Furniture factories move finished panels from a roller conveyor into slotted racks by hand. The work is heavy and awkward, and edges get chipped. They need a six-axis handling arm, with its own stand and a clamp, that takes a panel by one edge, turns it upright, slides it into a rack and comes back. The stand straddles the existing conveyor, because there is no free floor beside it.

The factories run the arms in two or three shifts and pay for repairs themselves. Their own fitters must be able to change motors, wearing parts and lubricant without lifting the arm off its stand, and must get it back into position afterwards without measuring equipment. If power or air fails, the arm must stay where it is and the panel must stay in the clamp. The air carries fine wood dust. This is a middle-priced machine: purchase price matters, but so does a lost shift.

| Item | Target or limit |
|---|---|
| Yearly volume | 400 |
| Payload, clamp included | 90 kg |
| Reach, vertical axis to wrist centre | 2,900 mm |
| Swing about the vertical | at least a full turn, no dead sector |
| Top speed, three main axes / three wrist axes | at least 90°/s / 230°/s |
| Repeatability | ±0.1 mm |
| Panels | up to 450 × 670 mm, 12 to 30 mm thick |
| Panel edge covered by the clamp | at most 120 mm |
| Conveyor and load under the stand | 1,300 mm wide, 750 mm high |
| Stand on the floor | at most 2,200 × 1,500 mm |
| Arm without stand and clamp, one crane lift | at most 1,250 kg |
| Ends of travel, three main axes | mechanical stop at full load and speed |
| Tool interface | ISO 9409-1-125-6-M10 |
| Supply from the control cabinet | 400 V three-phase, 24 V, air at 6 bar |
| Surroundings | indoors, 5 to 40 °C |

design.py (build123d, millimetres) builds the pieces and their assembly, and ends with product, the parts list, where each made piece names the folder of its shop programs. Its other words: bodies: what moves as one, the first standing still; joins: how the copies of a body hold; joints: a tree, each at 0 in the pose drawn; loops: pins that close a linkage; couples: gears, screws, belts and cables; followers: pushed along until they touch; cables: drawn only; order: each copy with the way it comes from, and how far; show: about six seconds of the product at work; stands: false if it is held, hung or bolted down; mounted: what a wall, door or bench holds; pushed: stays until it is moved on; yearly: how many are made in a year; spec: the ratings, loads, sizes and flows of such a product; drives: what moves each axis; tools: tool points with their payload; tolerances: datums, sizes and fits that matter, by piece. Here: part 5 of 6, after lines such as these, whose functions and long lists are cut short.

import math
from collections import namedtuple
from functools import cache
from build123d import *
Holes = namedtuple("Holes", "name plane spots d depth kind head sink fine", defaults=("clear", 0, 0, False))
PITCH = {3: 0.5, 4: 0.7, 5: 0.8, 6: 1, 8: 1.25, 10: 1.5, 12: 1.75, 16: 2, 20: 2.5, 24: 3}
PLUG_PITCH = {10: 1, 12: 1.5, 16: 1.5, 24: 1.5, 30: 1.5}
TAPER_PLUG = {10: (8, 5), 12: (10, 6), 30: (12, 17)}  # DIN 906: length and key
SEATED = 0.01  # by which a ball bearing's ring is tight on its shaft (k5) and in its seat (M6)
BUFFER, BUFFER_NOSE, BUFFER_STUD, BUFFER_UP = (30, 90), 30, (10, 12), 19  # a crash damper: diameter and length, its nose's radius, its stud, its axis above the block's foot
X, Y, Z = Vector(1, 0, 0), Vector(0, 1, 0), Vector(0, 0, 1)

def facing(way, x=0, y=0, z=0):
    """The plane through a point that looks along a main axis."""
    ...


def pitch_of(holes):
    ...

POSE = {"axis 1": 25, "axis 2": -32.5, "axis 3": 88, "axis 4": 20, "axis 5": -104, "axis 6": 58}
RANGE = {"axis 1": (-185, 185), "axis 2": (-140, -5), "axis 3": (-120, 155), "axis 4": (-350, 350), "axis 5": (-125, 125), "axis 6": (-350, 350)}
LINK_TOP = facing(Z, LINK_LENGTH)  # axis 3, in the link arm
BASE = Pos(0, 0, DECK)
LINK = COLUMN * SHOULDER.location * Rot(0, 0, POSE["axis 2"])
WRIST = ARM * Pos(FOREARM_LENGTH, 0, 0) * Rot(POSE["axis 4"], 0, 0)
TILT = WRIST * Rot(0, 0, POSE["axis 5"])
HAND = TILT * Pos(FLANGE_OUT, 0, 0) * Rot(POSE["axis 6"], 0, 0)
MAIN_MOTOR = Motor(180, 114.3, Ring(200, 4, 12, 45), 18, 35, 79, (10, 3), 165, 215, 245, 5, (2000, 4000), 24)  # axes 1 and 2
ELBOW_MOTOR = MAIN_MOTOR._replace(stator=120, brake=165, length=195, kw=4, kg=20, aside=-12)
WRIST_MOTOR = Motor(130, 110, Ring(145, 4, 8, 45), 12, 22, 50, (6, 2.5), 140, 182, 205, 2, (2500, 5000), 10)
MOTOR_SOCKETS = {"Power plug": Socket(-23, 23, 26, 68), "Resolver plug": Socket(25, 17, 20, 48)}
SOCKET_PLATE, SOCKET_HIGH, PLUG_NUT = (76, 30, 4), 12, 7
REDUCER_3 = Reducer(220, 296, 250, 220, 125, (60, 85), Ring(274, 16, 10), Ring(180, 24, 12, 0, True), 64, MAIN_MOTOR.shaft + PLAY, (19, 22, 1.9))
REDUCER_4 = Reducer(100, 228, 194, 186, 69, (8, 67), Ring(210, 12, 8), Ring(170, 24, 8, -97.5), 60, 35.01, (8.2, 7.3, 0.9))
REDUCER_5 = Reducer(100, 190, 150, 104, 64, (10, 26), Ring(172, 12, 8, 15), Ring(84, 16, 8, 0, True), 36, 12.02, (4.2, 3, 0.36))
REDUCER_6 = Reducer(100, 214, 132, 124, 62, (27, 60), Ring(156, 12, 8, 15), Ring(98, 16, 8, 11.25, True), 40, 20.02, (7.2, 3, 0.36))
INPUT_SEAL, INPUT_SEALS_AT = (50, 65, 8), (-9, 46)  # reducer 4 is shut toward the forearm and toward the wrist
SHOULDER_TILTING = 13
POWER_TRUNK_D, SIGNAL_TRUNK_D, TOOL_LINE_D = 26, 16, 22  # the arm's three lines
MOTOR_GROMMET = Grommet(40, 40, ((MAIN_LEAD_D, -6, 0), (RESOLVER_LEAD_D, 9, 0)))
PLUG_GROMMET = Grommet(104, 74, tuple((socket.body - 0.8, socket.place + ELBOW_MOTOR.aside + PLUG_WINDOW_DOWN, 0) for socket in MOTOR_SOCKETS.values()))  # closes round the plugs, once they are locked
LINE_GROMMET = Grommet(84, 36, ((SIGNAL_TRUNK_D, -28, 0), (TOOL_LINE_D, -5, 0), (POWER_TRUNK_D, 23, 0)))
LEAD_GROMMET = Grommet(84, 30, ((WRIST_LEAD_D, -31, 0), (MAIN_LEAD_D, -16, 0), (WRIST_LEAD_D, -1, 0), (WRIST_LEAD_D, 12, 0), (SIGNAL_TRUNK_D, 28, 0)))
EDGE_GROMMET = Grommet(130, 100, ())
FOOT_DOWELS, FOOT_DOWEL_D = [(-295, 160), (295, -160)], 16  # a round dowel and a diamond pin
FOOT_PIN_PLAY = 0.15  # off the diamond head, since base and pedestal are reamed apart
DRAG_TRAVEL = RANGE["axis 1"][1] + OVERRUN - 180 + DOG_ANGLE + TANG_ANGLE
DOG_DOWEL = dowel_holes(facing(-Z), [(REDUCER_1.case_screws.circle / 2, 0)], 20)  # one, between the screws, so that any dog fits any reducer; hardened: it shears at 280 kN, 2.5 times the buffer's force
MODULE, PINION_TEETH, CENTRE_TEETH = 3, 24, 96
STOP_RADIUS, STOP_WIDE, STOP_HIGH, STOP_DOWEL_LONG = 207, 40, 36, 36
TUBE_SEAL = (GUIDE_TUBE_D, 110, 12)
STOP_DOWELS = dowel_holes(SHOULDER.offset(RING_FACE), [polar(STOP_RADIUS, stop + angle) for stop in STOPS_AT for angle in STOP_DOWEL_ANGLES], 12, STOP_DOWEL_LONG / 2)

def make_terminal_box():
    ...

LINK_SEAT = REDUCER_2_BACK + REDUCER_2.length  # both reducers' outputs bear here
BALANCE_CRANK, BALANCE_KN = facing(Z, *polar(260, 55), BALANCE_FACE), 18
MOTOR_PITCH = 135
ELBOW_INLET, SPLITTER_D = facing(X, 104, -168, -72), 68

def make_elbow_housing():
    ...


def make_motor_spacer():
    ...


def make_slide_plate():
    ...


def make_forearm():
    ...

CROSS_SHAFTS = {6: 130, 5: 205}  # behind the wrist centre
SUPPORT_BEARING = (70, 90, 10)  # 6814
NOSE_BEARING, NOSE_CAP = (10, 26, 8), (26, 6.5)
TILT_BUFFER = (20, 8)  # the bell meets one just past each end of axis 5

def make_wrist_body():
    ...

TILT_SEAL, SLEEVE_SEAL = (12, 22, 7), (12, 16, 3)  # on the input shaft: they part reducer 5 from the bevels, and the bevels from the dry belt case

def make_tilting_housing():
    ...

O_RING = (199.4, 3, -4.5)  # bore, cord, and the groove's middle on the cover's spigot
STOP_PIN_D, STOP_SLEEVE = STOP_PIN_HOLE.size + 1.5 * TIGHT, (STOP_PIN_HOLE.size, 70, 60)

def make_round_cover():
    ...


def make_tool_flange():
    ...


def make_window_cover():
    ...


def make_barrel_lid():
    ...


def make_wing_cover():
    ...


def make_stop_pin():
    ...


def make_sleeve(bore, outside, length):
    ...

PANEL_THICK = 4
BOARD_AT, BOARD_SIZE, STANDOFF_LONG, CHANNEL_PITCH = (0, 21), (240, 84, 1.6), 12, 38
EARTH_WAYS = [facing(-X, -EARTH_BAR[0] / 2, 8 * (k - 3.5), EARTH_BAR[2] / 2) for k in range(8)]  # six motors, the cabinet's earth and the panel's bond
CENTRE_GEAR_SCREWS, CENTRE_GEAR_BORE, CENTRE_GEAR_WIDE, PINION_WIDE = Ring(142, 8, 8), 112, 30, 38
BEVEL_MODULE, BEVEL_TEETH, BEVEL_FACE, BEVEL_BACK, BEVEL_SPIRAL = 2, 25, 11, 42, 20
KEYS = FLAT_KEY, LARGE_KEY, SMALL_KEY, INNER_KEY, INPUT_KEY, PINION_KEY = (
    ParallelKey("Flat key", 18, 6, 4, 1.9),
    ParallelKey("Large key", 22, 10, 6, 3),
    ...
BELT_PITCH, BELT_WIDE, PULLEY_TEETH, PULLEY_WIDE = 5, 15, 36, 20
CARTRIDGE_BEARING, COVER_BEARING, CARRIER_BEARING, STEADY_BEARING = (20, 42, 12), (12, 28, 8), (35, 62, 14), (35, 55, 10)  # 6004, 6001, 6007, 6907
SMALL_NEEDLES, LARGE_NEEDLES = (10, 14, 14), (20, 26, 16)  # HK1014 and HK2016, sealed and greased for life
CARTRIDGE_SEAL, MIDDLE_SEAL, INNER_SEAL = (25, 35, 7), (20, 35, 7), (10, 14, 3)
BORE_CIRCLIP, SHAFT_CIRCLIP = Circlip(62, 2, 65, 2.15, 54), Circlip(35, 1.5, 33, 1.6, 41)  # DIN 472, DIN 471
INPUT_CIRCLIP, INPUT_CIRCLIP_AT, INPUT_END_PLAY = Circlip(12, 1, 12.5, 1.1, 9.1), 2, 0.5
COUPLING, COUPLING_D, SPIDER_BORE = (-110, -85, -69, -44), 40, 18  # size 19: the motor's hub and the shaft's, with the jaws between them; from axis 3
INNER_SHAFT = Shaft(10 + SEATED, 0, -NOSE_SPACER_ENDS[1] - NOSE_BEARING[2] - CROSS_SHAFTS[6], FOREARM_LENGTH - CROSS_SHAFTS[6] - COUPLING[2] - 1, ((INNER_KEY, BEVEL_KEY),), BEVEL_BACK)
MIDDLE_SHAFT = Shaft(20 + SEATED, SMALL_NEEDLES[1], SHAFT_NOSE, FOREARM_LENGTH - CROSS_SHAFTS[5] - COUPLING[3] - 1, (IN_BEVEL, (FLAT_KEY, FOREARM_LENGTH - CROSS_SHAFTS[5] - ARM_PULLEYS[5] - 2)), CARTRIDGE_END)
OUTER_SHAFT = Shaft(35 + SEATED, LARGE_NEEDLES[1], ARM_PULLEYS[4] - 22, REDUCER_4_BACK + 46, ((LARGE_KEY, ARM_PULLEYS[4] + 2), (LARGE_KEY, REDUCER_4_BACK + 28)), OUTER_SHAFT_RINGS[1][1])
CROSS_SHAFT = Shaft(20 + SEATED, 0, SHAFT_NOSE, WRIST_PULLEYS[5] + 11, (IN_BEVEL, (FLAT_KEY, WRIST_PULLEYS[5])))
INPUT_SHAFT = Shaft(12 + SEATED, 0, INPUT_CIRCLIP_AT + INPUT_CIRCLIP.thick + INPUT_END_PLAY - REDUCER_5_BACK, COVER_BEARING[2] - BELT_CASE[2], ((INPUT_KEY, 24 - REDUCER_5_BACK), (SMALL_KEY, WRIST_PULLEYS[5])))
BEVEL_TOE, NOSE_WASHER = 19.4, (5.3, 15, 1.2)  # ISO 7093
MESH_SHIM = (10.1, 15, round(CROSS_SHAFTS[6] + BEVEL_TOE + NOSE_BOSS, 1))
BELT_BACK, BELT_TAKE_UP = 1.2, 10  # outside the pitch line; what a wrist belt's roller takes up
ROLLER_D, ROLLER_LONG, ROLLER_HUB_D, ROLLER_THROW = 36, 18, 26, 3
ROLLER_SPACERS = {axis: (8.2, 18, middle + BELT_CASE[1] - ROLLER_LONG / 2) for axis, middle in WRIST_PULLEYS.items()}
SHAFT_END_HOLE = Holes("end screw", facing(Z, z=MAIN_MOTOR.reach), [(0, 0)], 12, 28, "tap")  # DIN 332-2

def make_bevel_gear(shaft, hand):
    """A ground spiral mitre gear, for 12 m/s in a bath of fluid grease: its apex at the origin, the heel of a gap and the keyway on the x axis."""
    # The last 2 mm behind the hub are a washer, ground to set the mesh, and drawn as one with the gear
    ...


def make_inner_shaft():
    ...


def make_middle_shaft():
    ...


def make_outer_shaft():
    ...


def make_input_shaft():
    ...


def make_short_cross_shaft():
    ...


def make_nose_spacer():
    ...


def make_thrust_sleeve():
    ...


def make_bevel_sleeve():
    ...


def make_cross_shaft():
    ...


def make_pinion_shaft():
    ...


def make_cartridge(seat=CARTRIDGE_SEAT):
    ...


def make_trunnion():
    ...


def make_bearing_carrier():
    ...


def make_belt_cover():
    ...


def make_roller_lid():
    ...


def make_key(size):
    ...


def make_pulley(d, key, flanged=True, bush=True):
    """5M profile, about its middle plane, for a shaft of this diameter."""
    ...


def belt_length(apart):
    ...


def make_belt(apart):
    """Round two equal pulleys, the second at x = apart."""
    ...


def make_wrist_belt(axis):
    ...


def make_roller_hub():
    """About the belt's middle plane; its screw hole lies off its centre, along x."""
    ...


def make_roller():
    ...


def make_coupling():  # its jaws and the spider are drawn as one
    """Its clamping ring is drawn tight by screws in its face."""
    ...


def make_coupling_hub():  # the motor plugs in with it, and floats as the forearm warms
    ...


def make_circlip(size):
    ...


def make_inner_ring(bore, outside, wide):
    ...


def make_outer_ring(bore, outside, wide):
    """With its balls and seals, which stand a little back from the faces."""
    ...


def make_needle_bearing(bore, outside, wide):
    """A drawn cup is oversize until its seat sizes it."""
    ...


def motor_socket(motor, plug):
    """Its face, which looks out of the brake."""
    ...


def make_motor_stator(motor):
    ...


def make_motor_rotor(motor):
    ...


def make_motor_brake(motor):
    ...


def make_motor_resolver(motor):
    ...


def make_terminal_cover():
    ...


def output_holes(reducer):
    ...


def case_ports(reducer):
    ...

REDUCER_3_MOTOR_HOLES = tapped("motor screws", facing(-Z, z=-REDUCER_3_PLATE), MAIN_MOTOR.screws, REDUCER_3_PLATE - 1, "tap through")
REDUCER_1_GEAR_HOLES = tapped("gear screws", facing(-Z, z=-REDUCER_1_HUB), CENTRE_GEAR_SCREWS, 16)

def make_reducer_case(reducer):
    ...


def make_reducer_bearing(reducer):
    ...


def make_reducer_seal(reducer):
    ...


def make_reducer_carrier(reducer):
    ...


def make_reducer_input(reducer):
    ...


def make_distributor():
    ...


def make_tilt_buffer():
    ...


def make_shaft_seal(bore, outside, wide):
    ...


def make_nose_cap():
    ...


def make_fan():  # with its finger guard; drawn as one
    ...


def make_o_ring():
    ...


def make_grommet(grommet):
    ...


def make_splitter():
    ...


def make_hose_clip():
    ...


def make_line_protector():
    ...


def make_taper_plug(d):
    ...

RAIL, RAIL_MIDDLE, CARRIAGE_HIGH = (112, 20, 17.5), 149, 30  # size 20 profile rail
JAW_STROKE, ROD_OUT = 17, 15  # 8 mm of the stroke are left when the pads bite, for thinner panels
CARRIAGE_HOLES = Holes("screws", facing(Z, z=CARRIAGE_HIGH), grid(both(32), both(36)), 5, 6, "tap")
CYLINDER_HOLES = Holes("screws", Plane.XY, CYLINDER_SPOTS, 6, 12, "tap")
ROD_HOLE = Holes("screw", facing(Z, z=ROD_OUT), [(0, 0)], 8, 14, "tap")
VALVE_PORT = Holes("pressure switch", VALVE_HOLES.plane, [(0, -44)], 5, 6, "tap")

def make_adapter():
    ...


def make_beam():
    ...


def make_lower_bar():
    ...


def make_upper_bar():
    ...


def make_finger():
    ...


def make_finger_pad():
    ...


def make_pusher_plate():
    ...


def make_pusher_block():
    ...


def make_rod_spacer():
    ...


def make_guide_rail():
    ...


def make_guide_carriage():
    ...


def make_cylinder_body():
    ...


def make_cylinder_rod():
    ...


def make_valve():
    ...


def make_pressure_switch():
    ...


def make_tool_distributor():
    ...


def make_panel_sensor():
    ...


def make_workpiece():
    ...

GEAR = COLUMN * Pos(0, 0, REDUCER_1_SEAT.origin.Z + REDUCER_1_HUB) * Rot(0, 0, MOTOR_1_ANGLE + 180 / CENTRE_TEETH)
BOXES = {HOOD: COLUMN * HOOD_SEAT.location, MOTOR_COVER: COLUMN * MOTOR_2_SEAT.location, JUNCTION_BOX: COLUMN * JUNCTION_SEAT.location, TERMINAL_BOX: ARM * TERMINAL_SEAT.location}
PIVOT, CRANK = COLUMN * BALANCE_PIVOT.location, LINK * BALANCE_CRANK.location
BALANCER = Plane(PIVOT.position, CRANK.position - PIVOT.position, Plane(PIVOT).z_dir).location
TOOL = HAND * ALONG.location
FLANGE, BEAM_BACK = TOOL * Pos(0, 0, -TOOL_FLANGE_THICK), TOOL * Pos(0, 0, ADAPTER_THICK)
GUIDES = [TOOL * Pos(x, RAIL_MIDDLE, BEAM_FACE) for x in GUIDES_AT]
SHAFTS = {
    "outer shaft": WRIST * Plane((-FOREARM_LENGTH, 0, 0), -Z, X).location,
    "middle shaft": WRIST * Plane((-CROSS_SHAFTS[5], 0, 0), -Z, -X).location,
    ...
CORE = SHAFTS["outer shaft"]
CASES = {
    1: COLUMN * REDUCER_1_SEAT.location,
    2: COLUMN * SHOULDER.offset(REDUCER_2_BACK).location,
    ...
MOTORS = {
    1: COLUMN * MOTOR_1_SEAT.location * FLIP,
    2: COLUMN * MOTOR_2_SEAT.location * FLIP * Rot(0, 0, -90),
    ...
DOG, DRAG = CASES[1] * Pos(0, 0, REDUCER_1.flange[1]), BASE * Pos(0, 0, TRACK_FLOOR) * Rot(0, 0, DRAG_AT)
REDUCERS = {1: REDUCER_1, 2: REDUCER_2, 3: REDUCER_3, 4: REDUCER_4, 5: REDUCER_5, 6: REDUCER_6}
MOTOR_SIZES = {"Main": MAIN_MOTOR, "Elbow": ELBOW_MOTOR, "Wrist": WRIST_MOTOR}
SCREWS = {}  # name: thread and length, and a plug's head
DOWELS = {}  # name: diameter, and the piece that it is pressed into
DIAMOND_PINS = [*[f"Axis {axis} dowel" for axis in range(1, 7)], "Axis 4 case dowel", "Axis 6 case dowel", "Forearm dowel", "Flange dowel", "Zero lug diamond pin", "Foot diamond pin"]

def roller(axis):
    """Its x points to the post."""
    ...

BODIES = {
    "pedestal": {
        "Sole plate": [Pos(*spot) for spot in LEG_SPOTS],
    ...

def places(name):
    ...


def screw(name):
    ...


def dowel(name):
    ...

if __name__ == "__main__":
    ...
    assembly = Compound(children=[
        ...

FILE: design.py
        *[place * make_elbow_housing() for place in places("Elbow housing")],  # Elbow housing
        *[place * make_reducer_case(REDUCER_3) for place in places("Reducer 3 case")],  # Reducer 3 case
        *[place * make_reducer_bearing(REDUCER_3) for place in places("Reducer 3 main bearing")],  # Reducer 3 main bearing
        *[place * make_reducer_seal(REDUCER_3) for place in places("Reducer 3 seal")],  # Reducer 3 seal
        *[place * screw("Axis 3 case screw") for place in places("Axis 3 case screw")],  # Axis 3 case screw
        *[place * make_motor_stator(ELBOW_MOTOR) for place in places("Elbow motor stator")],  # Elbow motor stator
        *[place * make_motor_brake(ELBOW_MOTOR) for place in places("Elbow motor brake")],  # Elbow motor brake
        *[place * make_motor_resolver(ELBOW_MOTOR) for place in places("Elbow motor resolver")],  # Elbow motor resolver
        *[place * screw("Elbow motor screw") for place in places("Elbow motor screw")],  # Elbow motor screw
        *[place * make_barrel_lid() for place in places("Barrel lid")],  # Barrel lid
        *[place * screw("Barrel lid screw") for place in places("Barrel lid screw")],  # Barrel lid screw
        *[place * make_wing_cover() for place in places("Wing cover")],  # Wing cover
        *[place * screw("Wing cover screw") for place in places("Wing cover screw")],  # Wing cover screw
        *[place * make_stop_pin() for place in places("Stop pin")],  # Stop pin
        *[place * make_sleeve(*STOP_SLEEVE) for place in places("Stop sleeve")],  # Stop sleeve
        *[place * make_splitter() for place in places("Splitter")],  # Splitter
        *[place * make_grommet(LEAD_GROMMET) for place in places("Lead grommet")],  # Lead grommet
        *[place * make_grommet(PLUG_GROMMET) for place in places("Plug grommet")],  # Plug grommet
        *[place * make_fan() for place in places("Fan")],  # Fan
        *[place * screw("Fan screw") for place in places("Fan screw")],  # Fan screw
        *[place * make_motor_stator(WRIST_MOTOR) for place in places("Wrist motor stator")],  # Wrist motor stator
        *[place * make_motor_brake(WRIST_MOTOR) for place in places("Wrist motor brake")],  # Wrist motor brake
        *[place * make_motor_resolver(WRIST_MOTOR) for place in places("Wrist motor resolver")],  # Wrist motor resolver
        *[place * screw("Wrist motor screw") for place in places("Wrist motor screw")],  # Wrist motor screw
        *[place * make_motor_spacer() for place in places("Motor spacer")],  # Motor spacer
        *[place * make_slide_plate() for place in places("Slide plate")],  # Slide plate
        *[place * screw("Slide motor screw") for place in places("Slide motor screw")],  # Slide motor screw
        *[place * screw("Slide screw") for place in places("Slide screw")],  # Slide screw
        *[place * make_motor_resolver(WRIST_MOTOR) for place in places("Yellow resolver")],  # Yellow resolver
        *[place * make_terminal_cover() for place in places("Red terminal cover")],  # Red terminal cover
        *[place * make_terminal_cover() for place in places("Black terminal cover")],  # Black terminal cover
        *[place * make_distributor() for place in places("Distributor")],  # Distributor
        *[place * screw("Distributor screw") for place in places("Distributor screw")],  # Distributor screw
        *[place * make_terminal_box() for place in places("Terminal box")],  # Terminal box
        *[place * screw("Terminal box screw") for place in places("Terminal box screw")],  # Terminal box screw
        *[place * make_belt(2 * MOTOR_PITCH) for place in places("Arm belt 4")],  # Arm belt 4
        *[place * make_belt(MOTOR_PITCH) for place in places("Arm belt 5")],  # Arm belt 5
        *[place * make_forearm() for place in places("Forearm")],  # Forearm
        *[place * screw("Forearm screw") for place in places("Forearm screw")],  # Forearm screw
        *[place * dowel("Forearm dowel") for place in places("Forearm dowel")],  # Forearm dowel
        *[place * screw("Blanking screw") for place in places("Blanking screw")],  # Blanking screw
        *[place * make_bearing_carrier() for place in places("Bearing carrier")],  # Bearing carrier

        *[place * make_circlip(BORE_CIRCLIP) for place in places("Bore circlip")],  # Bore circlip
        *[place * make_outer_ring(*CARRIER_BEARING) for place in places("Carrier bearing outer ring")],  # Carrier bearing outer ring
        *[place * screw("Small port plug") for place in places("Small port plug")],  # Small port plug
        *[place * screw("Large port plug") for place in places("Large port plug")],  # Large port plug
        *[place * make_window_cover() for place in places("Window cover")],  # Window cover
        *[place * screw("Window screw") for place in places("Window screw")],  # Window screw
        *[place * make_hose_clip() for place in places("Hose clip")],  # Hose clip
        *[place * make_line_protector() for place in places("Line protector")],  # Line protector
        *[place * make_reducer_case(REDUCER_4) for place in places("Reducer 4 case")],  # Reducer 4 case
        *[place * make_reducer_bearing(REDUCER_4) for place in places("Reducer 4 main bearing")],  # Reducer 4 main bearing
        *[place * make_reducer_seal(REDUCER_4) for place in places("Reducer 4 seal")],  # Reducer 4 seal
        *[place * make_shaft_seal(*INPUT_SEAL) for place in places("Reducer 4 input seal")],  # Reducer 4 input seal
        *[place * screw("Axis 4 case screw") for place in places("Axis 4 case screw")],  # Axis 4 case screw
        *[place * dowel("Axis 4 case dowel") for place in places("Axis 4 case dowel")],  # Axis 4 case dowel
        *[place * make_taper_plug(10) for place in places("Taper plug")],  # Taper plug
        *[place * make_motor_rotor(ELBOW_MOTOR) for place in places("Elbow motor rotor")],  # Elbow motor rotor
        *[place * make_reducer_input(REDUCER_3) for place in places("Reducer 3 input")],  # Reducer 3 input
        *[place * make_motor_rotor(WRIST_MOTOR) for place in places("Wrist motor rotor")],  # Wrist motor rotor
        *[place * make_pulley(WRIST_MOTOR.shaft, WRIST_MOTOR.key, flanged=False) for place in places("Motor pulley")],  # Motor pulley
        *[place * make_outer_shaft() for place in places("Outer shaft")],  # Outer shaft
        *[place * make_key(LARGE_KEY) for place in places("Large key")],  # Large key
        *[place * make_key(FLAT_KEY) for place in places("Flat key")],  # Flat key
        *[place * make_pulley(OUTER_SHAFT.d, LARGE_KEY, bush=False) for place in places("Outer shaft pulley")],  # Outer shaft pulley
        *[place * make_inner_ring(*CARRIER_BEARING) for place in places("Carrier bearing inner ring")],  # Carrier bearing inner ring
        *[place * make_inner_ring(*STEADY_BEARING) for place in places("Steady bearing inner ring")],  # Steady bearing inner ring
        *[place * make_outer_ring(*STEADY_BEARING) for place in places("Steady bearing outer ring")],  # Steady bearing outer ring
        *[place * make_circlip(SHAFT_CIRCLIP) for place in places("Shaft circlip")],  # Shaft circlip
        *[place * make_needle_bearing(*LARGE_NEEDLES) for place in places("Large needle bearing")],  # Large needle bearing
        *[place * make_reducer_input(REDUCER_4) for place in places("Reducer 4 input")],  # Reducer 4 input
        *[place * make_wrist_body() for place in places("Wrist body")],  # Wrist body
        *[place * make_tilt_buffer() for place in places("Tilt buffer")],  # Tilt buffer
        *[place * make_reducer_carrier(REDUCER_4) for place in places("Reducer 4 carrier")],  # Reducer 4 carrier
        *[place * screw("Axis 4 output screw") for place in places("Axis 4 output screw")],  # Axis 4 output screw
        *[place * dowel("Axis 4 dowel") for place in places("Axis 4 dowel")],  # Axis 4 dowel
        *[place * make_needle_bearing(*SMALL_NEEDLES) for place in places("Small needle bearing")],  # Small needle bearing
        *[place * make_cartridge() for place in places("Cartridge")],  # Cartridge
        *[place * make_outer_ring(*CARTRIDGE_BEARING) for place in places("Cartridge bearing outer ring")],  # Cartridge bearing outer ring
        *[place * screw("Cartridge screw") for place in places("Cartridge screw")],  # Cartridge screw
        *[place * make_shaft_seal(*CARTRIDGE_SEAL) for place in places("Cartridge seal")],  # Cartridge seal
        *[place * make_shaft_seal(*MIDDLE_SEAL) for place in places("Middle shaft seal")],  # Middle shaft seal
        *[place * make_shaft_seal(*INNER_SEAL) for place in places("Inner shaft seal")],  # Inner shaft seal
        *[place * make_outer_ring(*SUPPORT_BEARING) for place in places("Support bearing outer ring")],  # Support bearing outer ring
        *[place * make_wrist_belt(5) for place in places("Wrist belt 5")],  # Wrist belt 5
        *[place * make_wrist_belt(6) for place in places("Wrist belt 6")],  # Wrist belt 6
        *[place * make_belt_cover() for place in places("Belt cover")],  # Belt cover
        *[place * make_outer_ring(*COVER_BEARING) for place in places("Cover bearing outer ring")],  # Cover bearing outer ring
        *[place * screw("Belt cover screw") for place in places("Belt cover screw")],  # Belt cover screw
        *[place * dowel("Belt cover dowel") for place in places("Belt cover dowel")],  # Belt cover dowel
        *[place * make_roller_lid() for place in places("Roller lid")],  # Roller lid
        *[place * screw("Roller lid screw") for place in places("Roller lid screw")],  # Roller lid screw
        *[place * make_reducer_case(REDUCER_5) for place in places("Reducer 5 case")],  # Reducer 5 case
        *[place * make_reducer_bearing(REDUCER_5) for place in places("Reducer 5 main bearing")],  # Reducer 5 main bearing
        *[place * make_reducer_seal(REDUCER_5) for place in places("Reducer 5 seal")],  # Reducer 5 seal
        *[place * screw("Axis 5 case screw") for place in places("Axis 5 case screw")],  # Axis 5 case screw
        *[place * make_round_cover() for place in places("Round cover")],  # Round cover
        *[place * make_o_ring() for place in places("O-ring")],  # O-ring
        *[place * screw("Round cover screw") for place in places("Round cover screw")],  # Round cover screw
        *[place * screw("Grease plug") for place in places("Grease plug")],  # Grease plug
        *[place * make_sleeve(*ROLLER_SPACERS[6]) for place in places("Roller spacer")],  # Roller spacer
        *[place * make_sleeve(*ROLLER_SPACERS[5]) for place in places("Long roller spacer")],  # Long roller spacer
        *[place * make_roller_hub() for place in places("Roller hub")],  # Roller hub
        *[place * screw("Roller screw") for place in places("Roller screw")],  # Roller screw
        *[place * screw("Long roller screw") for place in places("Long roller screw")],  # Long roller screw
        *[place * make_roller() for place in places("Roller")],  # Roller
        *[place * make_middle_shaft() for place in places("Middle shaft")],  # Middle shaft
        *[place * make_bevel_gear(CROSS_SHAFT, 1) for place in places("Bevel gear")],  # Bevel gear
        *[place * make_bevel_gear(MIDDLE_SHAFT, -1) for place in places("Left bevel gear")],  # Left bevel gear
        *[place * make_pulley(MIDDLE_SHAFT.d - 2 * SEATED, FLAT_KEY) for place in places("Middle shaft pulley")],  # Middle shaft pulley
        *[place * make_inner_ring(*CARTRIDGE_BEARING) for place in places("Cartridge bearing inner ring")],  # Cartridge bearing inner ring
        *[place * make_inner_shaft() for place in places("Inner shaft")],  # Inner shaft
        *[place * make_key(SMALL_KEY) for place in places("Small key")],  # Small key
        *[place * make_bevel_gear(INNER_SHAFT, -1) for place in places("Inner bevel gear")],  # Inner bevel gear
        *[place * make_coupling() for place in places("Coupling")],  # Coupling
        *[place * make_coupling_hub() for place in places("Coupling hub")],  # Coupling hub
        *[place * make_thrust_sleeve() for place in places("Thrust sleeve")],  # Thrust sleeve
        *[place * make_nose_spacer() for place in places("Nose spacer")],  # Nose spacer
        *[place * make_key(INNER_KEY) for place in places("Inner key")],  # Inner key
        *[place * make_sleeve(*MESH_SHIM) for place in places("Mesh shim")],  # Mesh shim
        *[place * make_inner_ring(*NOSE_BEARING) for place in places("Nose bearing inner ring")],  # Nose bearing inner ring
        *[place * make_outer_ring(*NOSE_BEARING) for place in places("Nose bearing outer ring")],  # Nose bearing outer ring
        *[place * make_sleeve(*NOSE_WASHER) for place in places("Nose washer")],  # Nose washer
        *[place * screw("Nose screw") for place in places("Nose screw")],  # Nose screw
        *[place * make_nose_cap() for place in places("Nose cap")],  # Nose cap
        *[place * make_cross_shaft() for place in places("Cross shaft")],  # Cross shaft
        *[place * make_pulley(CROSS_SHAFT.d, FLAT_KEY) for place in places("Pulley")],  # Pulley
        *[place * make_short_cross_shaft() for place in places("Short cross shaft")],  # Short cross shaft
        *[place * make_input_shaft() for place in places("Input shaft")],  # Input shaft
        *[place * make_key(INPUT_KEY) for place in places("Input key")],  # Input key
        *[place * make_pulley(INPUT_SHAFT.d, SMALL_KEY) for place in places("Input pulley")],  # Input pulley
        *[place * make_inner_ring(*COVER_BEARING) for place in places("Cover bearing inner ring")],  # Cover bearing inner ring
        *[place * make_reducer_input(REDUCER_5) for place in places("Reducer 5 input")],  # Reducer 5 input
        *[place * make_circlip(INPUT_CIRCLIP) for place in places("Input circlip")],  # Input circlip
        *[place * make_tilting_housing() for place in places("Tilting housing")],  # Tilting housing
        *[place * make_shaft_seal(*TILT_SEAL) for place in places("Tilt seal")],  # Tilt seal
        *[place * make_reducer_carrier(REDUCER_5) for place in places("Reducer 5 carrier")],  # Reducer 5 carrier
        *[place * screw("Axis 5 output screw") for place in places("Axis 5 output screw")],  # Axis 5 output screw
        *[place * dowel("Axis 5 dowel") for place in places("Axis 5 dowel")],  # Axis 5 dowel
        *[place * make_trunnion() for place in places("Trunnion")],  # Trunnion
        *[place * screw("Trunnion screw") for place in places("Trunnion screw")],  # Trunnion screw
        *[place * make_inner_ring(*SUPPORT_BEARING) for place in places("Support bearing inner ring")],  # Support bearing inner ring
        *[place * make_reducer_case(REDUCER_6) for place in places("Reducer 6 case")],  # Reducer 6 case
        *[place * make_reducer_bearing(REDUCER_6) for place in places("Reducer 6 main bearing")],  # Reducer 6 main bearing
        *[place * make_reducer_seal(REDUCER_6) for place in places("Reducer 6 seal")],  # Reducer 6 seal
        *[place * screw("Axis 6 case screw") for place in places("Axis 6 case screw")],  # Axis 6 case screw
        *[place * dowel("Axis 6 case dowel") for place in places("Axis 6 case dowel")],  # Axis 6 case dowel
        *[place * make_bevel_sleeve() for place in places("Bevel sleeve")],  # Bevel sleeve
        *[place * make_shaft_seal(*SLEEVE_SEAL) for place in places("Sleeve seal")],  # Sleeve seal
        *[place * make_pinion_shaft() for place in places("Pinion shaft")],  # Pinion shaft
        *[place * make_key(PINION_KEY) for place in places("Pinion key")],  # Pinion key
        *[place * make_reducer_input(REDUCER_6) for place in places("Reducer 6 input")],  # Reducer 6 input
        *[place * make_reducer_carrier(REDUCER_6) for place in places("Reducer 6 carrier")],  # Reducer 6 carrier
        *[place * make_tool_flange() for place in places("Tool flange")],  # Tool flange
        *[place * screw("Axis 6 output screw") for place in places("Axis 6 output screw")],  # Axis 6 output screw
        *[place * dowel("Axis 6 dowel") for place in places("Axis 6 dowel")],  # Axis 6 dowel
        *[place * dowel("Flange dowel") for place in places("Flange dowel")],  # Flange dowel
        *[place * make_adapter() for place in places("Adapter")],  # Adapter
        *[place * screw("Tool screw") for place in places("Tool screw")],  # Tool screw
        *[place * make_beam() for place in places("Beam")],  # Beam
        *[place * screw("Beam screw") for place in places("Beam screw")],  # Beam screw
        *[place * screw("Beam blanking screw") for place in places("Beam blanking screw")],  # Beam blanking screw
        *[place * make_lower_bar() for place in places("Lower bar")],  # Lower bar
        *[place * screw("Lower bar screw") for place in places("Lower bar screw")],  # Lower bar screw
        *[place * make_guide_rail() for place in places("Guide rail")],  # Guide rail
        *[place * screw("Rail screw") for place in places("Rail screw")],  # Rail screw
        *[place * make_cylinder_body() for place in places("Cylinder body")],  # Cylinder body
        *[place * screw("Cylinder screw") for place in places("Cylinder screw")],  # Cylinder screw
        *[place * make_valve() for place in places("Valve")],  # Valve
        *[place * screw("Valve screw") for place in places("Valve screw")],  # Valve screw
        *[place * make_finger() for place in places("Finger")],  # Finger
        *[place * make_finger_pad() for place in places("Finger pad")],  # Finger pad
        *[place * make_pusher_plate() for place in places("Pusher plate")],  # Pusher plate
        *[place * make_pusher_block() for place in places("Pusher block")],  # Pusher block
        *[place * screw("Finger screw") for place in places("Finger screw")],  # Finger screw
        *[place * screw("Pusher screw") for place in places("Pusher screw")],  # Pusher screw
        *[place * screw("Pusher block screw") for place in places("Pusher block screw")],  # Pusher block screw
        *[place * make_workpiece() for place in places("Workpiece")],  # Workpiece
        *[place * make_upper_bar() for place in places("Upper bar")],  # Upper bar
        *[place * make_guide_carriage() for place in places("Guide carriage")],  # Guide carriage
        *[place * screw("Carriage screw") for place in places("Carriage screw")],  # Carriage screw
        *[place * make_cylinder_rod() for place in places("Cylinder rod")],  # Cylinder rod
        *[place * make_rod_spacer() for place in places("Rod spacer")],  # Rod spacer
        *[place * screw("Rod screw") for place in places("Rod screw")],  # Rod screw
        *[place * make_panel_sensor() for place in places("Panel sensor")],  # Panel sensor
        *[place * screw("Sensor screw") for place in places("Sensor screw")],  # Sensor screw
        *[place * make_pressure_switch() for place in places("Pressure switch")],  # Pressure switch
        *[place * make_tool_distributor() for place in places("Tool distributor")],  # Tool distributor
        *[place * screw("Tool distributor screw") for place in places("Tool distributor screw")],  # Tool distributor screw
    ])

# ---------------------------------------------------------------- bill of materials

IRON, CAST_ALLOY, ALLOY, MILD_STEEL, ALLOY_STEEL, SHAFT_STEEL = "ductile iron", "aluminium A356", "aluminium 6061-T6", "mild steel S235", "alloy steel 42CrMo4", "hardened shaft steel"
LAMINATE = "phenolic laminate"
ORANGE, BLACK, CREAM = "#e8560f paint", "#1e1f21 paint", "#d9d7cb paint"
MADE = [
    (MILD_STEEL, CREAM, ["Sole plate", "Leg", "Apron", "Bearer", "Side sheet", "Table top", "Back rail"]),
    (IRON, BLACK, ["Base"]),
    (IRON, ORANGE, ["Column", "Link arm", "Wrist body", "Tilting housing"]),
    (CAST_ALLOY, ORANGE, ["Hood", "Motor cover", "Junction box", "Elbow housing", "Forearm"]),
    (ALLOY, ORANGE, ["Shoulder cover", "Elbow cover", "Vent stub", "Round cover", "Belt cover", "Roller lid", "Barrel lid", "Wing cover", "Zero lug"]),
    (ALLOY, BLACK, ["Motor spacer"]),
    (MILD_STEEL, BLACK, ["Connector panel", "Box lid", "Buffer lid", "Grille", "Window cover", "Slide plate"]),
    (ALLOY_STEEL, ORANGE, ["Balance pin", "Stop block"]),
    (ALLOY_STEEL, "steel", ["Bevel sleeve", "Cross shaft", "Short cross shaft", "Pinion shaft", "Cartridge", "Trunnion", "Tool flange", "Stop pin", "Stop dog", "Drag block"]),
    (SHAFT_STEEL, "steel", ["Outer shaft", "Middle shaft", "Inner shaft", "Input shaft"]),
    (MILD_STEEL, "steel", ["Guide tube", "Thrust sleeve", "Nose spacer", "Bearing carrier"]),
    (ALLOY, "aluminium", ["Adapter", "Beam", "Lower bar", "Upper bar", "Finger", "Pusher plate", "Rod spacer"]),
    (LAMINATE, "#5e4428 plastic", ["Pusher block"]),
    ("rubber NBR", "black rubber", ["Finger pad"]),
    (CAST_ALLOY, BLACK, ["Terminal box"]),
    ("rubber EPDM", "#7c7c7e plastic", ["Vent cap"]),
    ("FR4", "green plastic", ["Resolver board"]),
]


def threads(*features):
    def ends(holes, spot):
        return {"from": list(holes.plane.from_local_coords((*spot, 0))), "to": list(holes.plane.from_local_coords((*spot, -holes.depth)))}

    return [{"male": False, "d": holes.d, "pitch": pitch_of(holes), **ends(holes, spot)} for holes in features if "tap" in holes.kind for spot in holes.spots]


def stud(d, length, pitches=PITCH):
    return [{"male": True, "d": d, "pitch": pitches[d], "from": [0, 0, 0], "to": [0, 0, -length]}]


def plug_thread(name, face=Plane.XY, male=False):
    return {"male": male, "d": MOTOR_SOCKETS[name].thread, "pitch": 1, "from": list(face.origin), "to": list(face.offset(-PLUG_NUT).origin)}


def bought(name, grams, finish="steel", material="steel", tapped_holes=None, **more):
    return {"bought": name, "material": material, "finish": finish, "grams": round(grams, 1), **({"threads": tapped_holes} if tapped_holes else {}), **more}


def screw_piece(d, length, head=None, high=None):
    if head:
        return bought(f"screw plug M{d} x {PLUG_PITCH[d]} with sealing ring", d * d / 10, "blackened steel", tapped_holes=stud(d, length, PLUG_PITCH))
    if d > 20:
        return bought(f"socket cap screw M{d} x {length}, class 10.9", 310, "blackened steel", tapped_holes=stud(d, length))
    return {"bought": f"ISO4762 M{d}x{length}", "finish": "blackened steel"}


def motor_name(motor):
    return f"AC servo motor 400 V {motor.kw} kW at {motor.rpm[0]} rpm, top speed {motor.rpm[1]} rpm, flange {motor.frame}, with 24 V brake and resolver"


def motor_pieces(size, motor):
    shares = {"stator": 560, "rotor": 230, "brake": 170, "resolver": 40}  # grams in each kilogram
    tapped_holes = {"rotor": size == "Main" and threads(SHAFT_END_HOLE), "brake": [plug_thread(name, motor_socket(motor, name), True) for name in MOTOR_SOCKETS]}
    return {f"{size} motor {part}": bought(motor_name(motor), share * motor.kg, "steel" if part == "rotor" else BLACK, tapped_holes=tapped_holes.get(part)) for part, share in shares.items()}


def reducer_pieces(axis, reducer):
    name = f"cycloidal reducer {reducer.outside} x {reducer.length}, {reducer.ratio} to 1, with main bearings" + (f" for {SHOULDER_TILTING} kN m" if axis == 2 else "")
    return {
        f"Reducer {axis} case": bought(name, 1000 * reducer.kg[0], ORANGE if axis == 2 else BLACK, tapped_holes=threads(*case_ports(reducer), *([REDUCER_3_MOTOR_HOLES] if axis == 3 else []))),
        f"Reducer {axis} carrier": bought(name, 1000 * reducer.kg[1], tapped_holes=threads(output_holes(reducer))),
        f"Reducer {axis} input": bought(name, 1000 * reducer.kg[2], tapped_holes=axis == 1 and threads(REDUCER_1_GEAR_HOLES)),
        f"Reducer {axis} main bearing": bought(name, 1.7 * reducer.body),
        f"Reducer {axis} seal": bought(name, reducer.output / 13, "black rubber", "rubber NBR"),
        **({"Reducer 4 input seal": bought(name, 14, "black rubber", "rubber FKM")} if axis == 4 else {}),
    }


def bearing_pieces(name, size, grams, clearance=" C3"):
    """Both rings are tight, which takes up a normal clearance: those that run fast have C3."""
    return {f"{name} bearing {ring} ring": bought(f"ball bearing {size}-2RS{clearance}", share * grams) for ring, share in (("inner", 0.3), ("outer", 0.7))}


def belt_piece(length):
    return bought(f"timing belt round-tooth {BELT_PITCH} mm with carbon cords, {BELT_WIDE} wide, endless, {length} long", length / 20, "black rubber", "rubber", flexible=True)


def pulley_piece(bore, kind="flanges and taper bush"):
    return bought(f"timing pulley round-tooth {BELT_PITCH} mm, {PULLEY_TEETH} teeth, with {kind}, bore {bore:.0f} with keyway", 400 - 5 * bore)


def bevel_piece(bore, hand):
    return bought(f"hardened and ground spiral mitre gear, module {BEVEL_MODULE}, {BEVEL_TEETH} teeth, {hand} hand, bore {bore:.0f} with keyway", 260 - 4 * bore)


def spur_piece(teeth, wide, bore, grams):
    return bought(f"case-hardened and ground spur gear, ISO grade 5, module {MODULE}, {teeth} teeth, {wide} wide, bore {bore}", grams)


def grommet_piece(size, grams):
    return bought(f"split rubber grommet for a {size.length} x {size.width} opening" + (f", gripping {len(size.bores)} cables" if size.bores else ""), grams, "black rubber", "rubber EPDM")


def seal_piece(size, grams, rubber="NBR"):
    return bought("shaft seal {} x {} x {}".format(*size), grams, "black rubber", f"rubber {rubber}")


def taper_plug_piece(d):
    return bought(f"taper screw plug DIN 906 M{d} x {PLUG_PITCH[d]}", d * d / 20, "blackened steel" if d < 30 else ORANGE, tapped_holes=stud(d, TAPER_PLUG[d][0], PLUG_PITCH))


def circlip_piece(kind, size, grams):
    return bought(f"{kind} {size.d} x {size.thick}, groove {size.groove} x {size.wide}", grams, "blackened steel", "spring steel")


GUIDE_NAME = f"profile rail and carriage {RAIL[1]}, {RAIL[0]} long"
CYLINDER_NAME = "short-stroke pneumatic cylinder ISO 21287, bore 32, stroke 25, with push-in throttles"
BALANCER_NAME = f"gas-over-oil counterbalance cylinder with accumulator and sealed spherical eye bearings, pushing {BALANCE_KN} kN"
ROLLER_NAME = f"eccentric belt tensioning roller {ROLLER_D} with sealed needle bearing"
PIECES = {
    **{name: {"folder": name.lower().replace(" ", "_"), "material": material, "finish": finish} for material, finish, names in MADE for name in names},
    **{name: screw_piece(*size) for name, size in SCREWS.items()},
    **{name: {"bought": f"ISO2338 {d}x{2 * d}"} for name, (d, _) in DOWELS.items()},
    **{name: piece for size, motor in MOTOR_SIZES.items() for name, piece in motor_pieces(size, motor).items()},
    **{name: piece for axis, reducer in REDUCERS.items() for name, piece in reducer_pieces(axis, reducer).items()},
    "Red terminal cover": bought(motor_name(WRIST_MOTOR), 120, "#d8232f plastic", "PA6-GF30"),
    "Black terminal cover": bought(motor_name(WRIST_MOTOR), 120, "black plastic", "PA6-GF30"),
    "Yellow resolver": bought(motor_name(WRIST_MOTOR), 400, "#c9b458 paint"),
    **bearing_pieces("Cartridge", 6004, 69),
    **bearing_pieces("Cover", 6001, 22),
    **bearing_pieces("Carrier", 6007, 150),
    **bearing_pieces("Steady", 6907, 75),
    **bearing_pieces("Nose", 6000, 19),
    **bearing_pieces("Support", 6814, 140, clearance=""),
    "Small needle bearing": bought("sealed drawn cup needle bearing HK1014-2RS, 10 x 14 x 14", 5),
    "Large needle bearing": bought("sealed drawn cup needle bearing HK2016-2RS, 20 x 26 x 16", 18),
    "Mesh shim": bought("ground spacer ring {:.0f} x {} x {}, in steps of 0.05".format(*MESH_SHIM), 4),
    "Nose washer": bought("large washer for M5, 15 x 1.2", 1, "zinc steel"),
    "Nose cap": bought("rubber-covered sealing cap {} x {}".format(*NOSE_CAP), 4, "black rubber", "rubber NBR"),
    "Arm belt 4": belt_piece(belt_length(2 * MOTOR_PITCH)),
    "Arm belt 5": belt_piece(belt_length(MOTOR_PITCH)),
    **{f"Wrist belt {axis}": belt_piece(belt_length(apart) + BELT_TAKE_UP) for axis, apart in CROSS_SHAFTS.items()},
    "Roller hub": bought(ROLLER_NAME, 68),
    "Roller": bought(ROLLER_NAME, 58),
    "Roller spacer": bought("steel spacer sleeve for M8, 18 x 12", 19, "zinc steel"),
    "Long roller spacer": bought("steel spacer sleeve for M8, 18 x 35", 55, "zinc steel"),
    "Pulley": pulley_piece(CROSS_SHAFT.d),
    "Input pulley": pulley_piece(INPUT_SHAFT.d),
    "Motor pulley": pulley_piece(WRIST_MOTOR.shaft, "taper bush"),
    "Middle shaft pulley": pulley_piece(MIDDLE_SHAFT.d),
    "Outer shaft pulley": pulley_piece(OUTER_SHAFT.d, "flanges"),
    "Centre gear": spur_piece(CENTRE_TEETH, CENTRE_GEAR_WIDE, f"{CENTRE_GEAR_BORE} with bolt circle", 12840),
    "Pinion": spur_piece(PINION_TEETH, PINION_WIDE, f"{MAIN_MOTOR.shaft} with keyway", 890),
    "Bevel gear": bevel_piece(CROSS_SHAFT.d, "right"),
    "Left bevel gear": bevel_piece(MIDDLE_SHAFT.d, "left"),
    "Inner bevel gear": bevel_piece(INNER_SHAFT.d, "left"),
    **{size.name: bought(f"parallel key DIN 6885, {size.wide} x {size.high} x {size.long}", size.wide * size.high * size.long / 135) for size in KEYS},
    "Coupling": bought(f"clamping-ring hub with spider of a backlash-free jaw coupling {COUPLING_D} for 21 N m, bore {INNER_SHAFT.d:.0f}", 100, "aluminium", ALLOY),
    "Coupling hub": bought(f"hub of a backlash-free jaw coupling {COUPLING_D}, bore {WRIST_MOTOR.shaft} with keyway", 62, "aluminium", ALLOY),
    "Bore circlip": circlip_piece("bore circlip DIN 472", BORE_CIRCLIP, 12),
    "Shaft circlip": circlip_piece("shaft circlip DIN 471", SHAFT_CIRCLIP, 4),
    "Input circlip": circlip_piece("bore circlip DIN 472", INPUT_CIRCLIP, 0.4),
    "Taper plug": taper_plug_piece(10),
    "Sump plug": taper_plug_piece(12),
    "Ring plug": taper_plug_piece(30),
    "Balance washer": bought("hardened washer for M16, 30 x 3", 11, "blackened steel"),
    "Pinion washer": bought("extra large washer for M12, 44 x 4", 43, "zinc steel"),
    "Balancer barrel": bought(BALANCER_NAME, 23000, BLACK),
    "Balancer rod": bought(BALANCER_NAME, 6200, ORANGE),
    "Buffer": bought("single-use steel crash damper {} x {} with M10 stud: rigid to 75 kN, folds 55 at 110 kN, 6 kJ".format(*BUFFER), 210, "blackened steel", tapped_holes=stud(*BUFFER_STUD)),
    "Stop dog dowel": bought(f"hardened and ground dowel pin, {DOG_DOWEL.d} p6 x {2 * DOG_DOWEL.d}", 98),
    "Stop block dowel": bought(f"hardened and ground dowel pin, {STOP_DOWELS.d} p6 x {STOP_DOWEL_LONG}", 32),
    **{name: bought(f"hardened and ground dowel pin with a diamond head, {d} p6 x {2 * d}", 0.01 * d**3) for name, (d, _) in DOWELS.items() if name in DIAMOND_PINS},
    "Tilt buffer": bought("polyurethane buffer disc {} x {}".format(*TILT_BUFFER), 3, "#c9772b plastic", "rubber"),
    "Tube seal": seal_piece(TUBE_SEAL, 45),
    "Tilt seal": seal_piece(TILT_SEAL, 4),
    "Sleeve seal": seal_piece(SLEEVE_SEAL, 1),
    "Cartridge seal": seal_piece(CARTRIDGE_SEAL, 6, "FKM"),
    "Middle shaft seal": seal_piece(MIDDLE_SEAL, 8, "FKM"),
    "Inner shaft seal": seal_piece(INNER_SEAL, 1),
    "O-ring": {"bought": f"ORING {O_RING[0]}x{O_RING[1]}"},
    "Stop sleeve": bought("polyurethane buffer sleeve {} x {} x {}".format(*STOP_SLEEVE), 190, "black rubber", "rubber"),
    "Cap sleeve": bought("flanged spacer sleeve for M10, 14 x 14", 9, "zinc steel"),
    "Grommet": grommet_piece(MOTOR_GROMMET, 26),
    "Line grommet": grommet_piece(LINE_GROMMET, 42),
    "Edge grommet": grommet_piece(EDGE_GROMMET, 40),
    "Lead grommet": grommet_piece(LEAD_GROMMET, 42),
    "Plug grommet": grommet_piece(PLUG_GROMMET, 135),
    "Splitter": bought(f"moulded cable breakout for a {SPLITTER_D} hole, one cable to four", 160, "black rubber", "rubber EPDM"),
    "Cable frame": bought("split cable entry frame with seven strain-relief inserts", 120, "black plastic", "PA6"),
    "Line protector": bought(f"split wear ring for conduit {TOOL_LINE_D}", 20, "black rubber", "rubber EPDM"),
    "Power plug": bought("round power connector M23, 6 poles, 630 V 30 A", 125, "chrome", "zinc", [plug_thread("Power plug")]),
    "Angled power plug": bought("angled round power connector M23, 6 poles, 630 V 30 A", 160, "chrome", "zinc", [plug_thread("Power plug")]),
    "Resolver plug": bought("round signal connector M17, 9 poles", 55, "chrome", "zinc", [plug_thread("Resolver plug")]),
    "Angled resolver plug": bought("angled round signal connector M17, 9 poles", 80, "chrome", "zinc", [plug_thread("Resolver plug")]),
    "Fan": bought("axial fan 80 x 80 x 25, 24 V 3 W, IP68, with finger guard", 110, "black plastic", "PA6"),
    "Hose clip": bought(f"conduit holder {TOOL_LINE_D + 2} with M8 stud", 20, "black plastic", "PA6", stud(8, 9)),
    "Harness clip": bought("clamp block for three cables with M8 stud", 45, "black plastic", "PA6", stud(8, 9)),
    "Earth lug": bought("ring terminal M8 for 6 mm2", 3, "tin", "copper"),
    "Earth washer": bought("ribbed lock washer for M8, 13 x 0.8", 0.5, "zinc steel", "spring steel"),
    "Earth bar": bought(f"protective earth bar with {len(EARTH_WAYS)} screw terminals for 1.5 to 10 mm2", 110, "brass", "brass C360"),
    "Earth nut": {"bought": "ISO4032 M8"},
    "Foot dowel": {"bought": f"ISO2338 {FOOT_DOWEL_D}x40"},
    "Foot diamond pin": bought(f"hardened and ground dowel pin with a diamond head of {FOOT_DOWEL_D - FOOT_PIN_PLAY}, {FOOT_DOWEL_D} p6 x {2 * FOOT_DOWEL_D}", 41),
    "Floor anchor": bought("bonded anchor M20 with nut and washer", 200, "zinc steel"),
    "Motor connector": bought("heavy-duty bulkhead connector 24 B, 690 V 40 A", 420, "grey paint", "aluminium A380"),
    "Data connector": bought("circular flange connector, shell size 16, 17 poles", 55, "chrome", "zinc"),
    "Distributor": bought("screened signal distributor with six round sockets", 320, "grey plastic", "PA6"),
    "Standoff": bought("hexagon standoff M3 x 12, male and female", 2, "brass", "brass C360", stud(3, PANEL_THICK) + threads(Holes("screw", facing(Z, z=STANDOFF_LONG), [(0, 0)], 3, 7, "tap"))),
    "Guide rail": bought(GUIDE_NAME, 250),
    "Guide carriage": bought(GUIDE_NAME, 300, tapped_holes=threads(CARRIAGE_HOLES)),
    "Cylinder body": bought(CYLINDER_NAME, 295, "aluminium", ALLOY, threads(CYLINDER_HOLES)),
    "Cylinder rod": bought(CYLINDER_NAME, 52, "chrome", tapped_holes=threads(ROD_HOLE)),
    "Valve": bought("5/2 double solenoid valve G1/8, 24 V 2 W, with check valve", 280, "aluminium", ALLOY, threads(VALVE_PORT)),
    "Panel sensor": bought("photoelectric sensor 24 V with background suppression, 20 to 80 mm, on a foot", 15, "black plastic", "ABS"),
    "Pressure switch": bought("electronic pressure switch 24 V, 1 to 10 bar, M5", 12, "chrome", "brass C360", stud(VALVE_PORT.d, 5)),
    "Tool distributor": bought("distributor for air and 24 V signals", 165, "aluminium", "zinc"),
    "Workpiece": bought("melamine-faced furniture panel", 3700, "#e4e4e2 plastic", "MDF", prop=True),
}

# ---------------------------------------------------------------- joins, joints and drives


def copies(name, *bodies):
    """The names of a piece's copies, all or those on the bodies given."""
    owners = [body for body, pieces in BODIES.items() for _ in pieces.get(name, [])]
    return [f"{name}-{k}" for k, body in enumerate(owners, 1) if body in bodies or not bodies]

def joined(how, body, host, *names):
    """Joins the copies to the host's, which share them evenly."""
    hosts = copies(host, body)
    return [[copy, hosts[k * len(hosts) // len(copies(name, body))], how] for name in names for k, copy in enumerate(copies(name, body))]


def at(frame, *point):
    return [round(value, 3) for value in (frame * Pos(*point)).position]


def way(frame, direction=Z):
    return [round(value, 6) for value in (frame * Pos(Vector(direction).normalized())).position - frame.position]


def hinge(name, parent, body, frame):
    limits = {"range": [end - POSE[name] for end in RANGE[name]]} if name in RANGE else {}
    return {"name": name, "type": "hinge", "on": parent, "moves": body, "at": at(frame), "axis": way(frame), **limits}


def reduced(follower, axis, sign):
    return {"follows": follower, "drive": f"axis {axis}", "ratio": sign * REDUCERS[axis].ratio, "between": [f"Reducer {axis} input-1", f"Reducer {axis} {'case' if axis in (1, 3) else 'carrier'}-1"], "unit": True}


def paired(follower, wheel, driver, driving_wheel, **how):
    return {"follows": follower, "drive": driver, "between": copies(wheel, follower) + copies(driving_wheel, driver), **how}


def drive(axis, stator, rotor, rated, peak, speed, **more):
    return {"joint": f"axis {axis}", "by": [stator, rotor], "rated": rated, "peak": peak, "speed": speed, "brake": True, **more}


BEVEL_SHAFTS = {"cross shaft 6": "Short cross shaft", "middle shaft": "Middle shaft", "cross shaft 5": "Cross shaft", "pinion shaft": "Pinion shaft", "tilt sleeve": "Bevel sleeve"}  # in the order of their cartridges
CARTRIDGES = copies("Cartridge") + copies("Trunnion")
CARTRIDGE_SEALS = ["Cartridge seal-1", "Middle shaft seal-1", *copies("Cartridge seal")[1:]]
# Screws in the drives are class 12.9 and set with threadlocker; the flat joints of the grease rooms have liquid sealant
JOINS = [
    *joined("weld", "pedestal", "Leg", "Sole plate"),
    *joined("weld", "pedestal", "Table top", "Leg", "Apron", "Bearer", "Back rail"),
    *[[leg, rail, "weld"] for k, leg in enumerate(copies("Leg")) for rail in (copies("Apron")[k % 2], copies("Bearer")[-(k // 2)])],
    *[[bearer, apron, "weld"] for bearer in copies("Bearer")[1:3] for apron in copies("Apron")],
    *joined("weld", "pedestal", "Side sheet", "Leg"),
    *joined("press", "pedestal", "Table top", "Foot dowel"),  # dowels are m6 in H7, drawn size on size
    *joined("press", "pedestal", "Base", "Guide tube"),
    *[join for name, (_, host) in DOWELS.items() for body in BODIES for join in joined("press", body, host, name)],
    *joined("press", "column", "Stop block", "Stop block dowel"),
    *joined("press", "column", "Column", "Tube seal", "Balance pin", "Line grommet"),
    ["Grommet-1", "Column-1", "press"],
    ["Grommet-2", "Junction box-1", "press"],
    *joined("press", "rotor 1", "Main motor rotor", "Pinion"),
    *joined("press", "link arm", "Link arm", "Balance pin", "Edge grommet", "Line grommet"),
    *joined("press", "arm", "Elbow housing", "Stop pin", "Splitter", "Lead grommet", "Plug grommet"),
    *joined("press", "arm", "Bearing carrier", "Carrier bearing outer ring", "Steady bearing outer ring"),
    *joined("snap", "arm", "Bearing carrier", "Bore circlip"),
    *joined("snap", "outer shaft", "Outer shaft", "Shaft circlip"),
    *joined("snap", "input shaft", "Reducer 5 input", "Input circlip"),
    *joined("press", "outer shaft", "Outer shaft", "Large key", "Outer shaft pulley", "Carrier bearing inner ring", "Steady bearing inner ring", "Large needle bearing"),
    *[join for body, shaft in BEVEL_SHAFTS.items() for join in joined("press", body, shaft, "Flat key", "Pinion key", "Bevel gear", "Left bevel gear", "Cartridge bearing inner ring", "Small needle bearing", "Sleeve seal", "Inner shaft seal")],
    *joined("press", "inner shaft", "Inner shaft", "Inner key", "Inner bevel gear", "Nose bearing inner ring"),
    *joined("press", "inner shaft", "Wrist motor rotor", "Coupling hub"),
    *joined("press", "input shaft", "Input shaft", "Input key", "Small key", "Cover bearing inner ring"),
    # Taper press fits: these hubs slide on loose, and are tight only while the screws of their bushes or rings are drawn up.
    *[join for body, shaft in {**BEVEL_SHAFTS, "inner shaft": "Inner shaft", "input shaft": "Input shaft"}.items() for join in joined("press", body, shaft, "Pulley", "Middle shaft pulley", "Input pulley", "Coupling")],
    *[join for body in ("rotor 4", "rotor 5") for join in joined("press", body, "Wrist motor rotor", "Motor pulley")],
    *joined("press", "tilt", "Tilting housing", "Tilt seal"),
    *joined("glue", "wrist", "Wrist body", "Tilt buffer"),
    *joined("press", "wrist", "Wrist body", "Nose spacer", "Nose bearing outer ring", "Nose cap", "Support bearing outer ring"),
    *joined("press", "wrist", "Belt cover", "Cover bearing outer ring"),
    *[[ring, CARTRIDGES[k // 2], "press"] for k, ring in enumerate(copies("Cartridge bearing outer ring"))],
    *[[seal, cartridge, "press"] for seal, cartridge in zip(CARTRIDGE_SEALS, CARTRIDGES)],
    *joined("press", "tilt", "Trunnion", "Support bearing inner ring"),
    *[join for body in ("hand", "jaw") for join in joined("glue", body, "Finger", "Finger pad")],
]
# The ranges are the bare arm's. On this pedestal and with this clamp the controller narrows those of axes 3 and 5
# Axes 1, 2, 3 and 5 have buffers just beyond them, which are renewed after a hit. Those of axes 1 and 2 stand the 48 and 59 kN of the drives' peak,
# and that of axis 1 takes the 5.3 kJ that arm, payload and rotor have at full speed and reach, but not while the drive pushes on.
# Both axes still need stronger ones, and axis 3 needs folding ones.
JOINTS = [
    hinge("axis 1", "pedestal", "column", BASE),
    hinge("axis 2", "column", "link arm", LINK * Pos(0, 0, LINK_SEAT)),
    hinge("axis 3", "link arm", "arm", LINK * LINK_TOP.offset(LINK_SEAT).location),
    hinge("axis 4", "arm", "wrist", CASES[4]),
    hinge("axis 5", "wrist", "tilt", WRIST),
    hinge("axis 6", "tilt", "hand", FLANGE),
    {**hinge("drag block", "pedestal", "drag block", DRAG), "range": [-DRAG_TRAVEL, DRAG_TRAVEL]},
    {"name": "jaw", "type": "slide", "on": "hand", "moves": "jaw", "at": at(GUIDES[0]), "axis": way(HAND), "range": [0, JAW_STROKE]},
    hinge("balancer swing", "column", "balancer barrel", PIVOT),
    {"name": "balancer stroke", "type": "slide", "on": "balancer barrel", "moves": "balancer rod", "at": at(CRANK), "axis": way(BALANCER, X)},
    hinge("centre gear", "column", "centre gear", GEAR),
    *[hinge(f"rotor {axis}", "column" if axis < 3 else "arm", f"rotor {axis}", MOTORS[axis]) for axis in range(1, 6)],
    *[hinge(name, {"outer shaft": "arm", "pinion shaft": "tilt", "tilt sleeve": "tilt"}.get(name, "wrist"), name, frame) for name, frame in SHAFTS.items()],
    *[hinge(f"roller {axis}", "wrist", f"roller {axis}", roller(axis)) for axis in CROSS_SHAFTS],
]
COUPLES = [
    reduced("centre gear", 1, -1),
    paired("rotor 1", "Pinion", "centre gear", "Centre gear", ratio=CENTRE_TEETH / PINION_TEETH),
    reduced("rotor 2", 2, 1),
    reduced("rotor 3", 3, -1),
    reduced("outer shaft", 4, -1),
    paired("rotor 4", "Motor pulley", "outer shaft", "Outer shaft pulley", belt="Arm belt 4-1"),
    reduced("input shaft", 5, 1),
    paired("cross shaft 5", "Pulley", "input shaft", "Input pulley", belt="Wrist belt 5-1"),
    paired("middle shaft", "Left bevel gear", "cross shaft 5", "Bevel gear", ratio=-1),
    paired("rotor 5", "Motor pulley", "middle shaft", "Middle shaft pulley", belt="Arm belt 5-1"),
    reduced("pinion shaft", 6, -1),
    paired("tilt sleeve", "Left bevel gear", "pinion shaft", "Bevel gear", ratio=-1),
    paired("cross shaft 6", "Pulley", "tilt sleeve", "Pulley", belt="Wrist belt 6-1"),
    paired("inner shaft", "Inner bevel gear", "cross shaft 6", "Bevel gear", ratio=-1),
    *[paired(f"roller {axis}", "Roller", f"cross shaft {axis}", "Pulley", belt=f"Wrist belt {axis}-1", crossed=True) for axis in CROSS_SHAFTS],
]
# Speed: the top speed, which the motors reach above their rated speed, with less torque.
DRIVES = [
    drive(1, "Main motor stator-1", "Main motor rotor-1", 4200, 12000, 105),
    drive(2, "Main motor stator-2", "Main motor rotor-2", 4500, 12000, 101),
    drive(3, "Elbow motor stator-1", "Elbow motor rotor-1", 3350, 7800, 107),
    drive(4, "Wrist motor stator-1", "Wrist motor rotor-1", 570, 1270, 290),
    drive(5, "Wrist motor stator-2", "Wrist motor rotor-2", 570, 1270, 260, **{"with": "axis 4"}),
    drive(6, "Wrist motor stator-3", "Wrist motor rotor-3", 570, 1270, 280, **{"with": "axis 4"}),  # its motor turns with axis 5 as well
    {"joint": "jaw", "by": ["Cylinder body-1", "Cylinder rod-1"], "rated": 830, "peak": 830, "speed": 100},  # the two cylinders together, pulling at 6 bar
]

# ---------------------------------------------------------------- order of assembly


def put(what, frame=BASE, direction=Z, travel=150):
    """what: a piece's name, a group's, or a list of copies."""
    names = what if isinstance(what, list) else [what] if what.startswith("@") else copies(what)
    return {"put": names, "from": way(frame, direction), "travel": travel}


def fit(copy, travel=60):
    """Along the copy's own axis."""
    name, number = copy.rsplit("-", 1)
    return put([copy], places(name)[int(number) - 1], Z, travel)


def drive_in(name, *bodies, part=slice(None), room=40):
    names = copies(name, *bodies)[part]
    return {**fit(names[0], SCREWS[name][1] + room), "put": names}


def bench(name, steps, frame=BASE, direction=Z, travel=300):
    """A group that is built aside and then put in."""
    return [{"group": name, "steps": steps}, put(f"@{name}", frame, direction, travel)]


def reducer_parts(axis):
    return [copy for part in ("case", "main bearing", "seal", "carrier", "input", "input seal") for copy in copies(f"Reducer {axis} {part}")]


def bearing(name, number=1):
    return [f"{name} bearing {ring} ring-{number}" for ring in ("inner", "outer")]


def motor_parts(size, number, *rear):
    return [f"{size} motor {part}-{number}" for part in ("stator", "rotor", "brake")] + list(rear or [f"{size} motor resolver-{number}"])


def each(name, *bodies, part=slice(None), travel=30):
    return [fit(copy, travel) for copy in copies(name, *bodies)[part]]


def key(body, which):
    return fit([copy for name in BODIES[body] if name.endswith(" key") for copy in copies(name, body)][which], 8)


def belt_with_roller(axis, spacer):
    hub_and_roller = [copy.replace("Roller", name) for copy in copies("Roller", f"roller {axis}") for name in ("Roller hub", "Roller")]
    return [put(spacer, WRIST, -Z), {"put": [f"Wrist belt {axis}-1"], "in_place": "wound"}, put(hub_and_roller, WRIST, -Z)]


def sliding_motor(k, *rear):
    """Through the wing's window the belt is slipped over the motor's pulley, which has no flanges."""
    own = slice(4 * k - 4, 4 * k)
    return [
        *bench(f"motor {k + 3}", [put(motor_parts("Wrist", k, *rear)), put([f"Slide plate-{k}"], CORE), drive_in("Slide motor screw", part=own), put([f"Motor pulley-{k}"], CORE)], CORE, -Z),
        {"put": [f"Arm belt {k + 3}-1"], "in_place": "wound"},
        drive_in("Slide screw", part=own),
    ]


def cartridge_group(body, travel=150):
    """The shaft's collar lies between two bearings, which are pressed in from both ends."""
    frame, k = SHAFTS[body], list(BEVEL_SHAFTS).index(body)
    bearings = [list(rings) for rings in zip(copies("Cartridge bearing inner ring", body), copies("Cartridge bearing outer ring")[2 * k:])]
    return [
        *bench(f"{body} cartridge", [
            put([CARTRIDGES[k]]),
            *([put(bearing("Support"), frame, -Z)] if body == "tilt sleeve" else []),  # a sleeve on its outer ring later presses the whole into the wrist body
            put([CARTRIDGE_SEALS[k]], frame),
            put(bearings[0], frame, -Z),
            put(copies(BEVEL_SHAFTS[body], body), frame),
            put(bearings[1], frame, Z, travel),
            key(body, 0),
            put(copies("Bevel gear", body) or copies("Left bevel gear", body), frame, -Z),
            *each("Sleeve seal", body),
            *[put([needles], frame, end, 450) for needles, end in zip(copies("Small needle bearing", body), (-Z, -Z, Z, Z))],
            *each("Inner shaft seal", body),
            *([] if body == "middle shaft" else [key(body, 1)]),
        ], frame, Z, travel),
        drive_in("Trunnion screw") if body == "tilt sleeve" else drive_in("Cartridge screw", part=slice(4 * k, 4 * k + 4)),
    ]


def housing_steps(name, housing):
    return [put(name, BOXES[housing], Z, 500), drive_in(f"{name} screw")]


def finger_steps(body, pad_side):
    return [
        *[step for finger, pad in zip(copies("Finger", body), copies("Finger pad", body)) for step in bench(f"padded {finger.lower()}", [put([finger]), put([pad], HAND, pad_side)], HAND, X)],
        drive_in("Finger screw", body),
        *bench(f"pusher on the {body}", [put(copies("Pusher plate", body)), put(copies("Pusher block", body), HAND, -Z), drive_in("Pusher block screw", body)], HAND, X),
        drive_in("Pusher screw", body),
    ]


TILT_STEPS = [
    put("Tilting housing"), *each("Tilt seal"), *cartridge_group("pinion shaft", 200),
    *each("Axis 6 case dowel"), put(reducer_parts(6), TOOL), drive_in("Axis 6 case screw"), *each("Taper plug", "tilt"),
    *bench("dowelled flange", [put("Tool flange"), *each("Axis 6 dowel")], TOOL), drive_in("Axis 6 output screw"), put("Flange dowel", TOOL),
]
WRIST_STEPS = [
    put("Wrist body"), fit("Nose spacer-1", 60), *each("Axis 4 dowel"), *each("Belt cover dowel"), *each("Tilt buffer"), *each("Taper plug", "wrist"),
    *bench("geared inner shaft", [
        put("Inner shaft"), key("inner shaft", 0), put("Inner bevel gear", WRIST, X), put("Mesh shim", WRIST, X), put(bearing("Nose"), WRIST, X), put("Thrust sleeve", WRIST, X),
    ], WRIST, -X),
    put(bearing("Nose", 2), WRIST, X, 40), fit("Nose washer-1", 40), drive_in("Nose screw"), fit("Nose cap-1", 20),
    *cartridge_group("cross shaft 6"), *cartridge_group("middle shaft", 1400), *cartridge_group("cross shaft 5"),
    *bench("tilting unit", TILT_STEPS, TILT, X), *each("Axis 5 dowel", travel=100),
    put(reducer_parts(5), WRIST), drive_in("Axis 5 case screw"), drive_in("Axis 5 output screw"),
    *cartridge_group("tilt sleeve"),
    put(copies("Pulley", "cross shaft 6", "tilt sleeve"), WRIST, -Z), *belt_with_roller(6, "Roller spacer"), drive_in("Roller screw"),
    *bench("keyed input shaft", [put("Input shaft"), key("input shaft", 0)], WRIST), {"put": copies("Small key", "input shaft"), "path": [list(8 * Vector(way(WRIST, X))), list(-60 * Vector(way(WRIST)))]},
    put(copies("Pulley", "cross shaft 5") + copies("Input pulley"), WRIST, -Z), *belt_with_roller(5, "Long roller spacer"),
    *bench("belt cover", [put("Belt cover"), put(bearing("Cover"), WRIST)], WRIST, -Z), drive_in("Belt cover screw"), put("Input circlip", WRIST, Z, 30),
    drive_in("Long roller screw"), fit("Roller lid-1"), drive_in("Roller lid screw"),
    *bench("round cover", [put("Round cover"), put("O-ring", WRIST, -Z), fit("Grease plug-1")], WRIST), drive_in("Round cover screw"), *each("Hose clip", "wrist"),
]
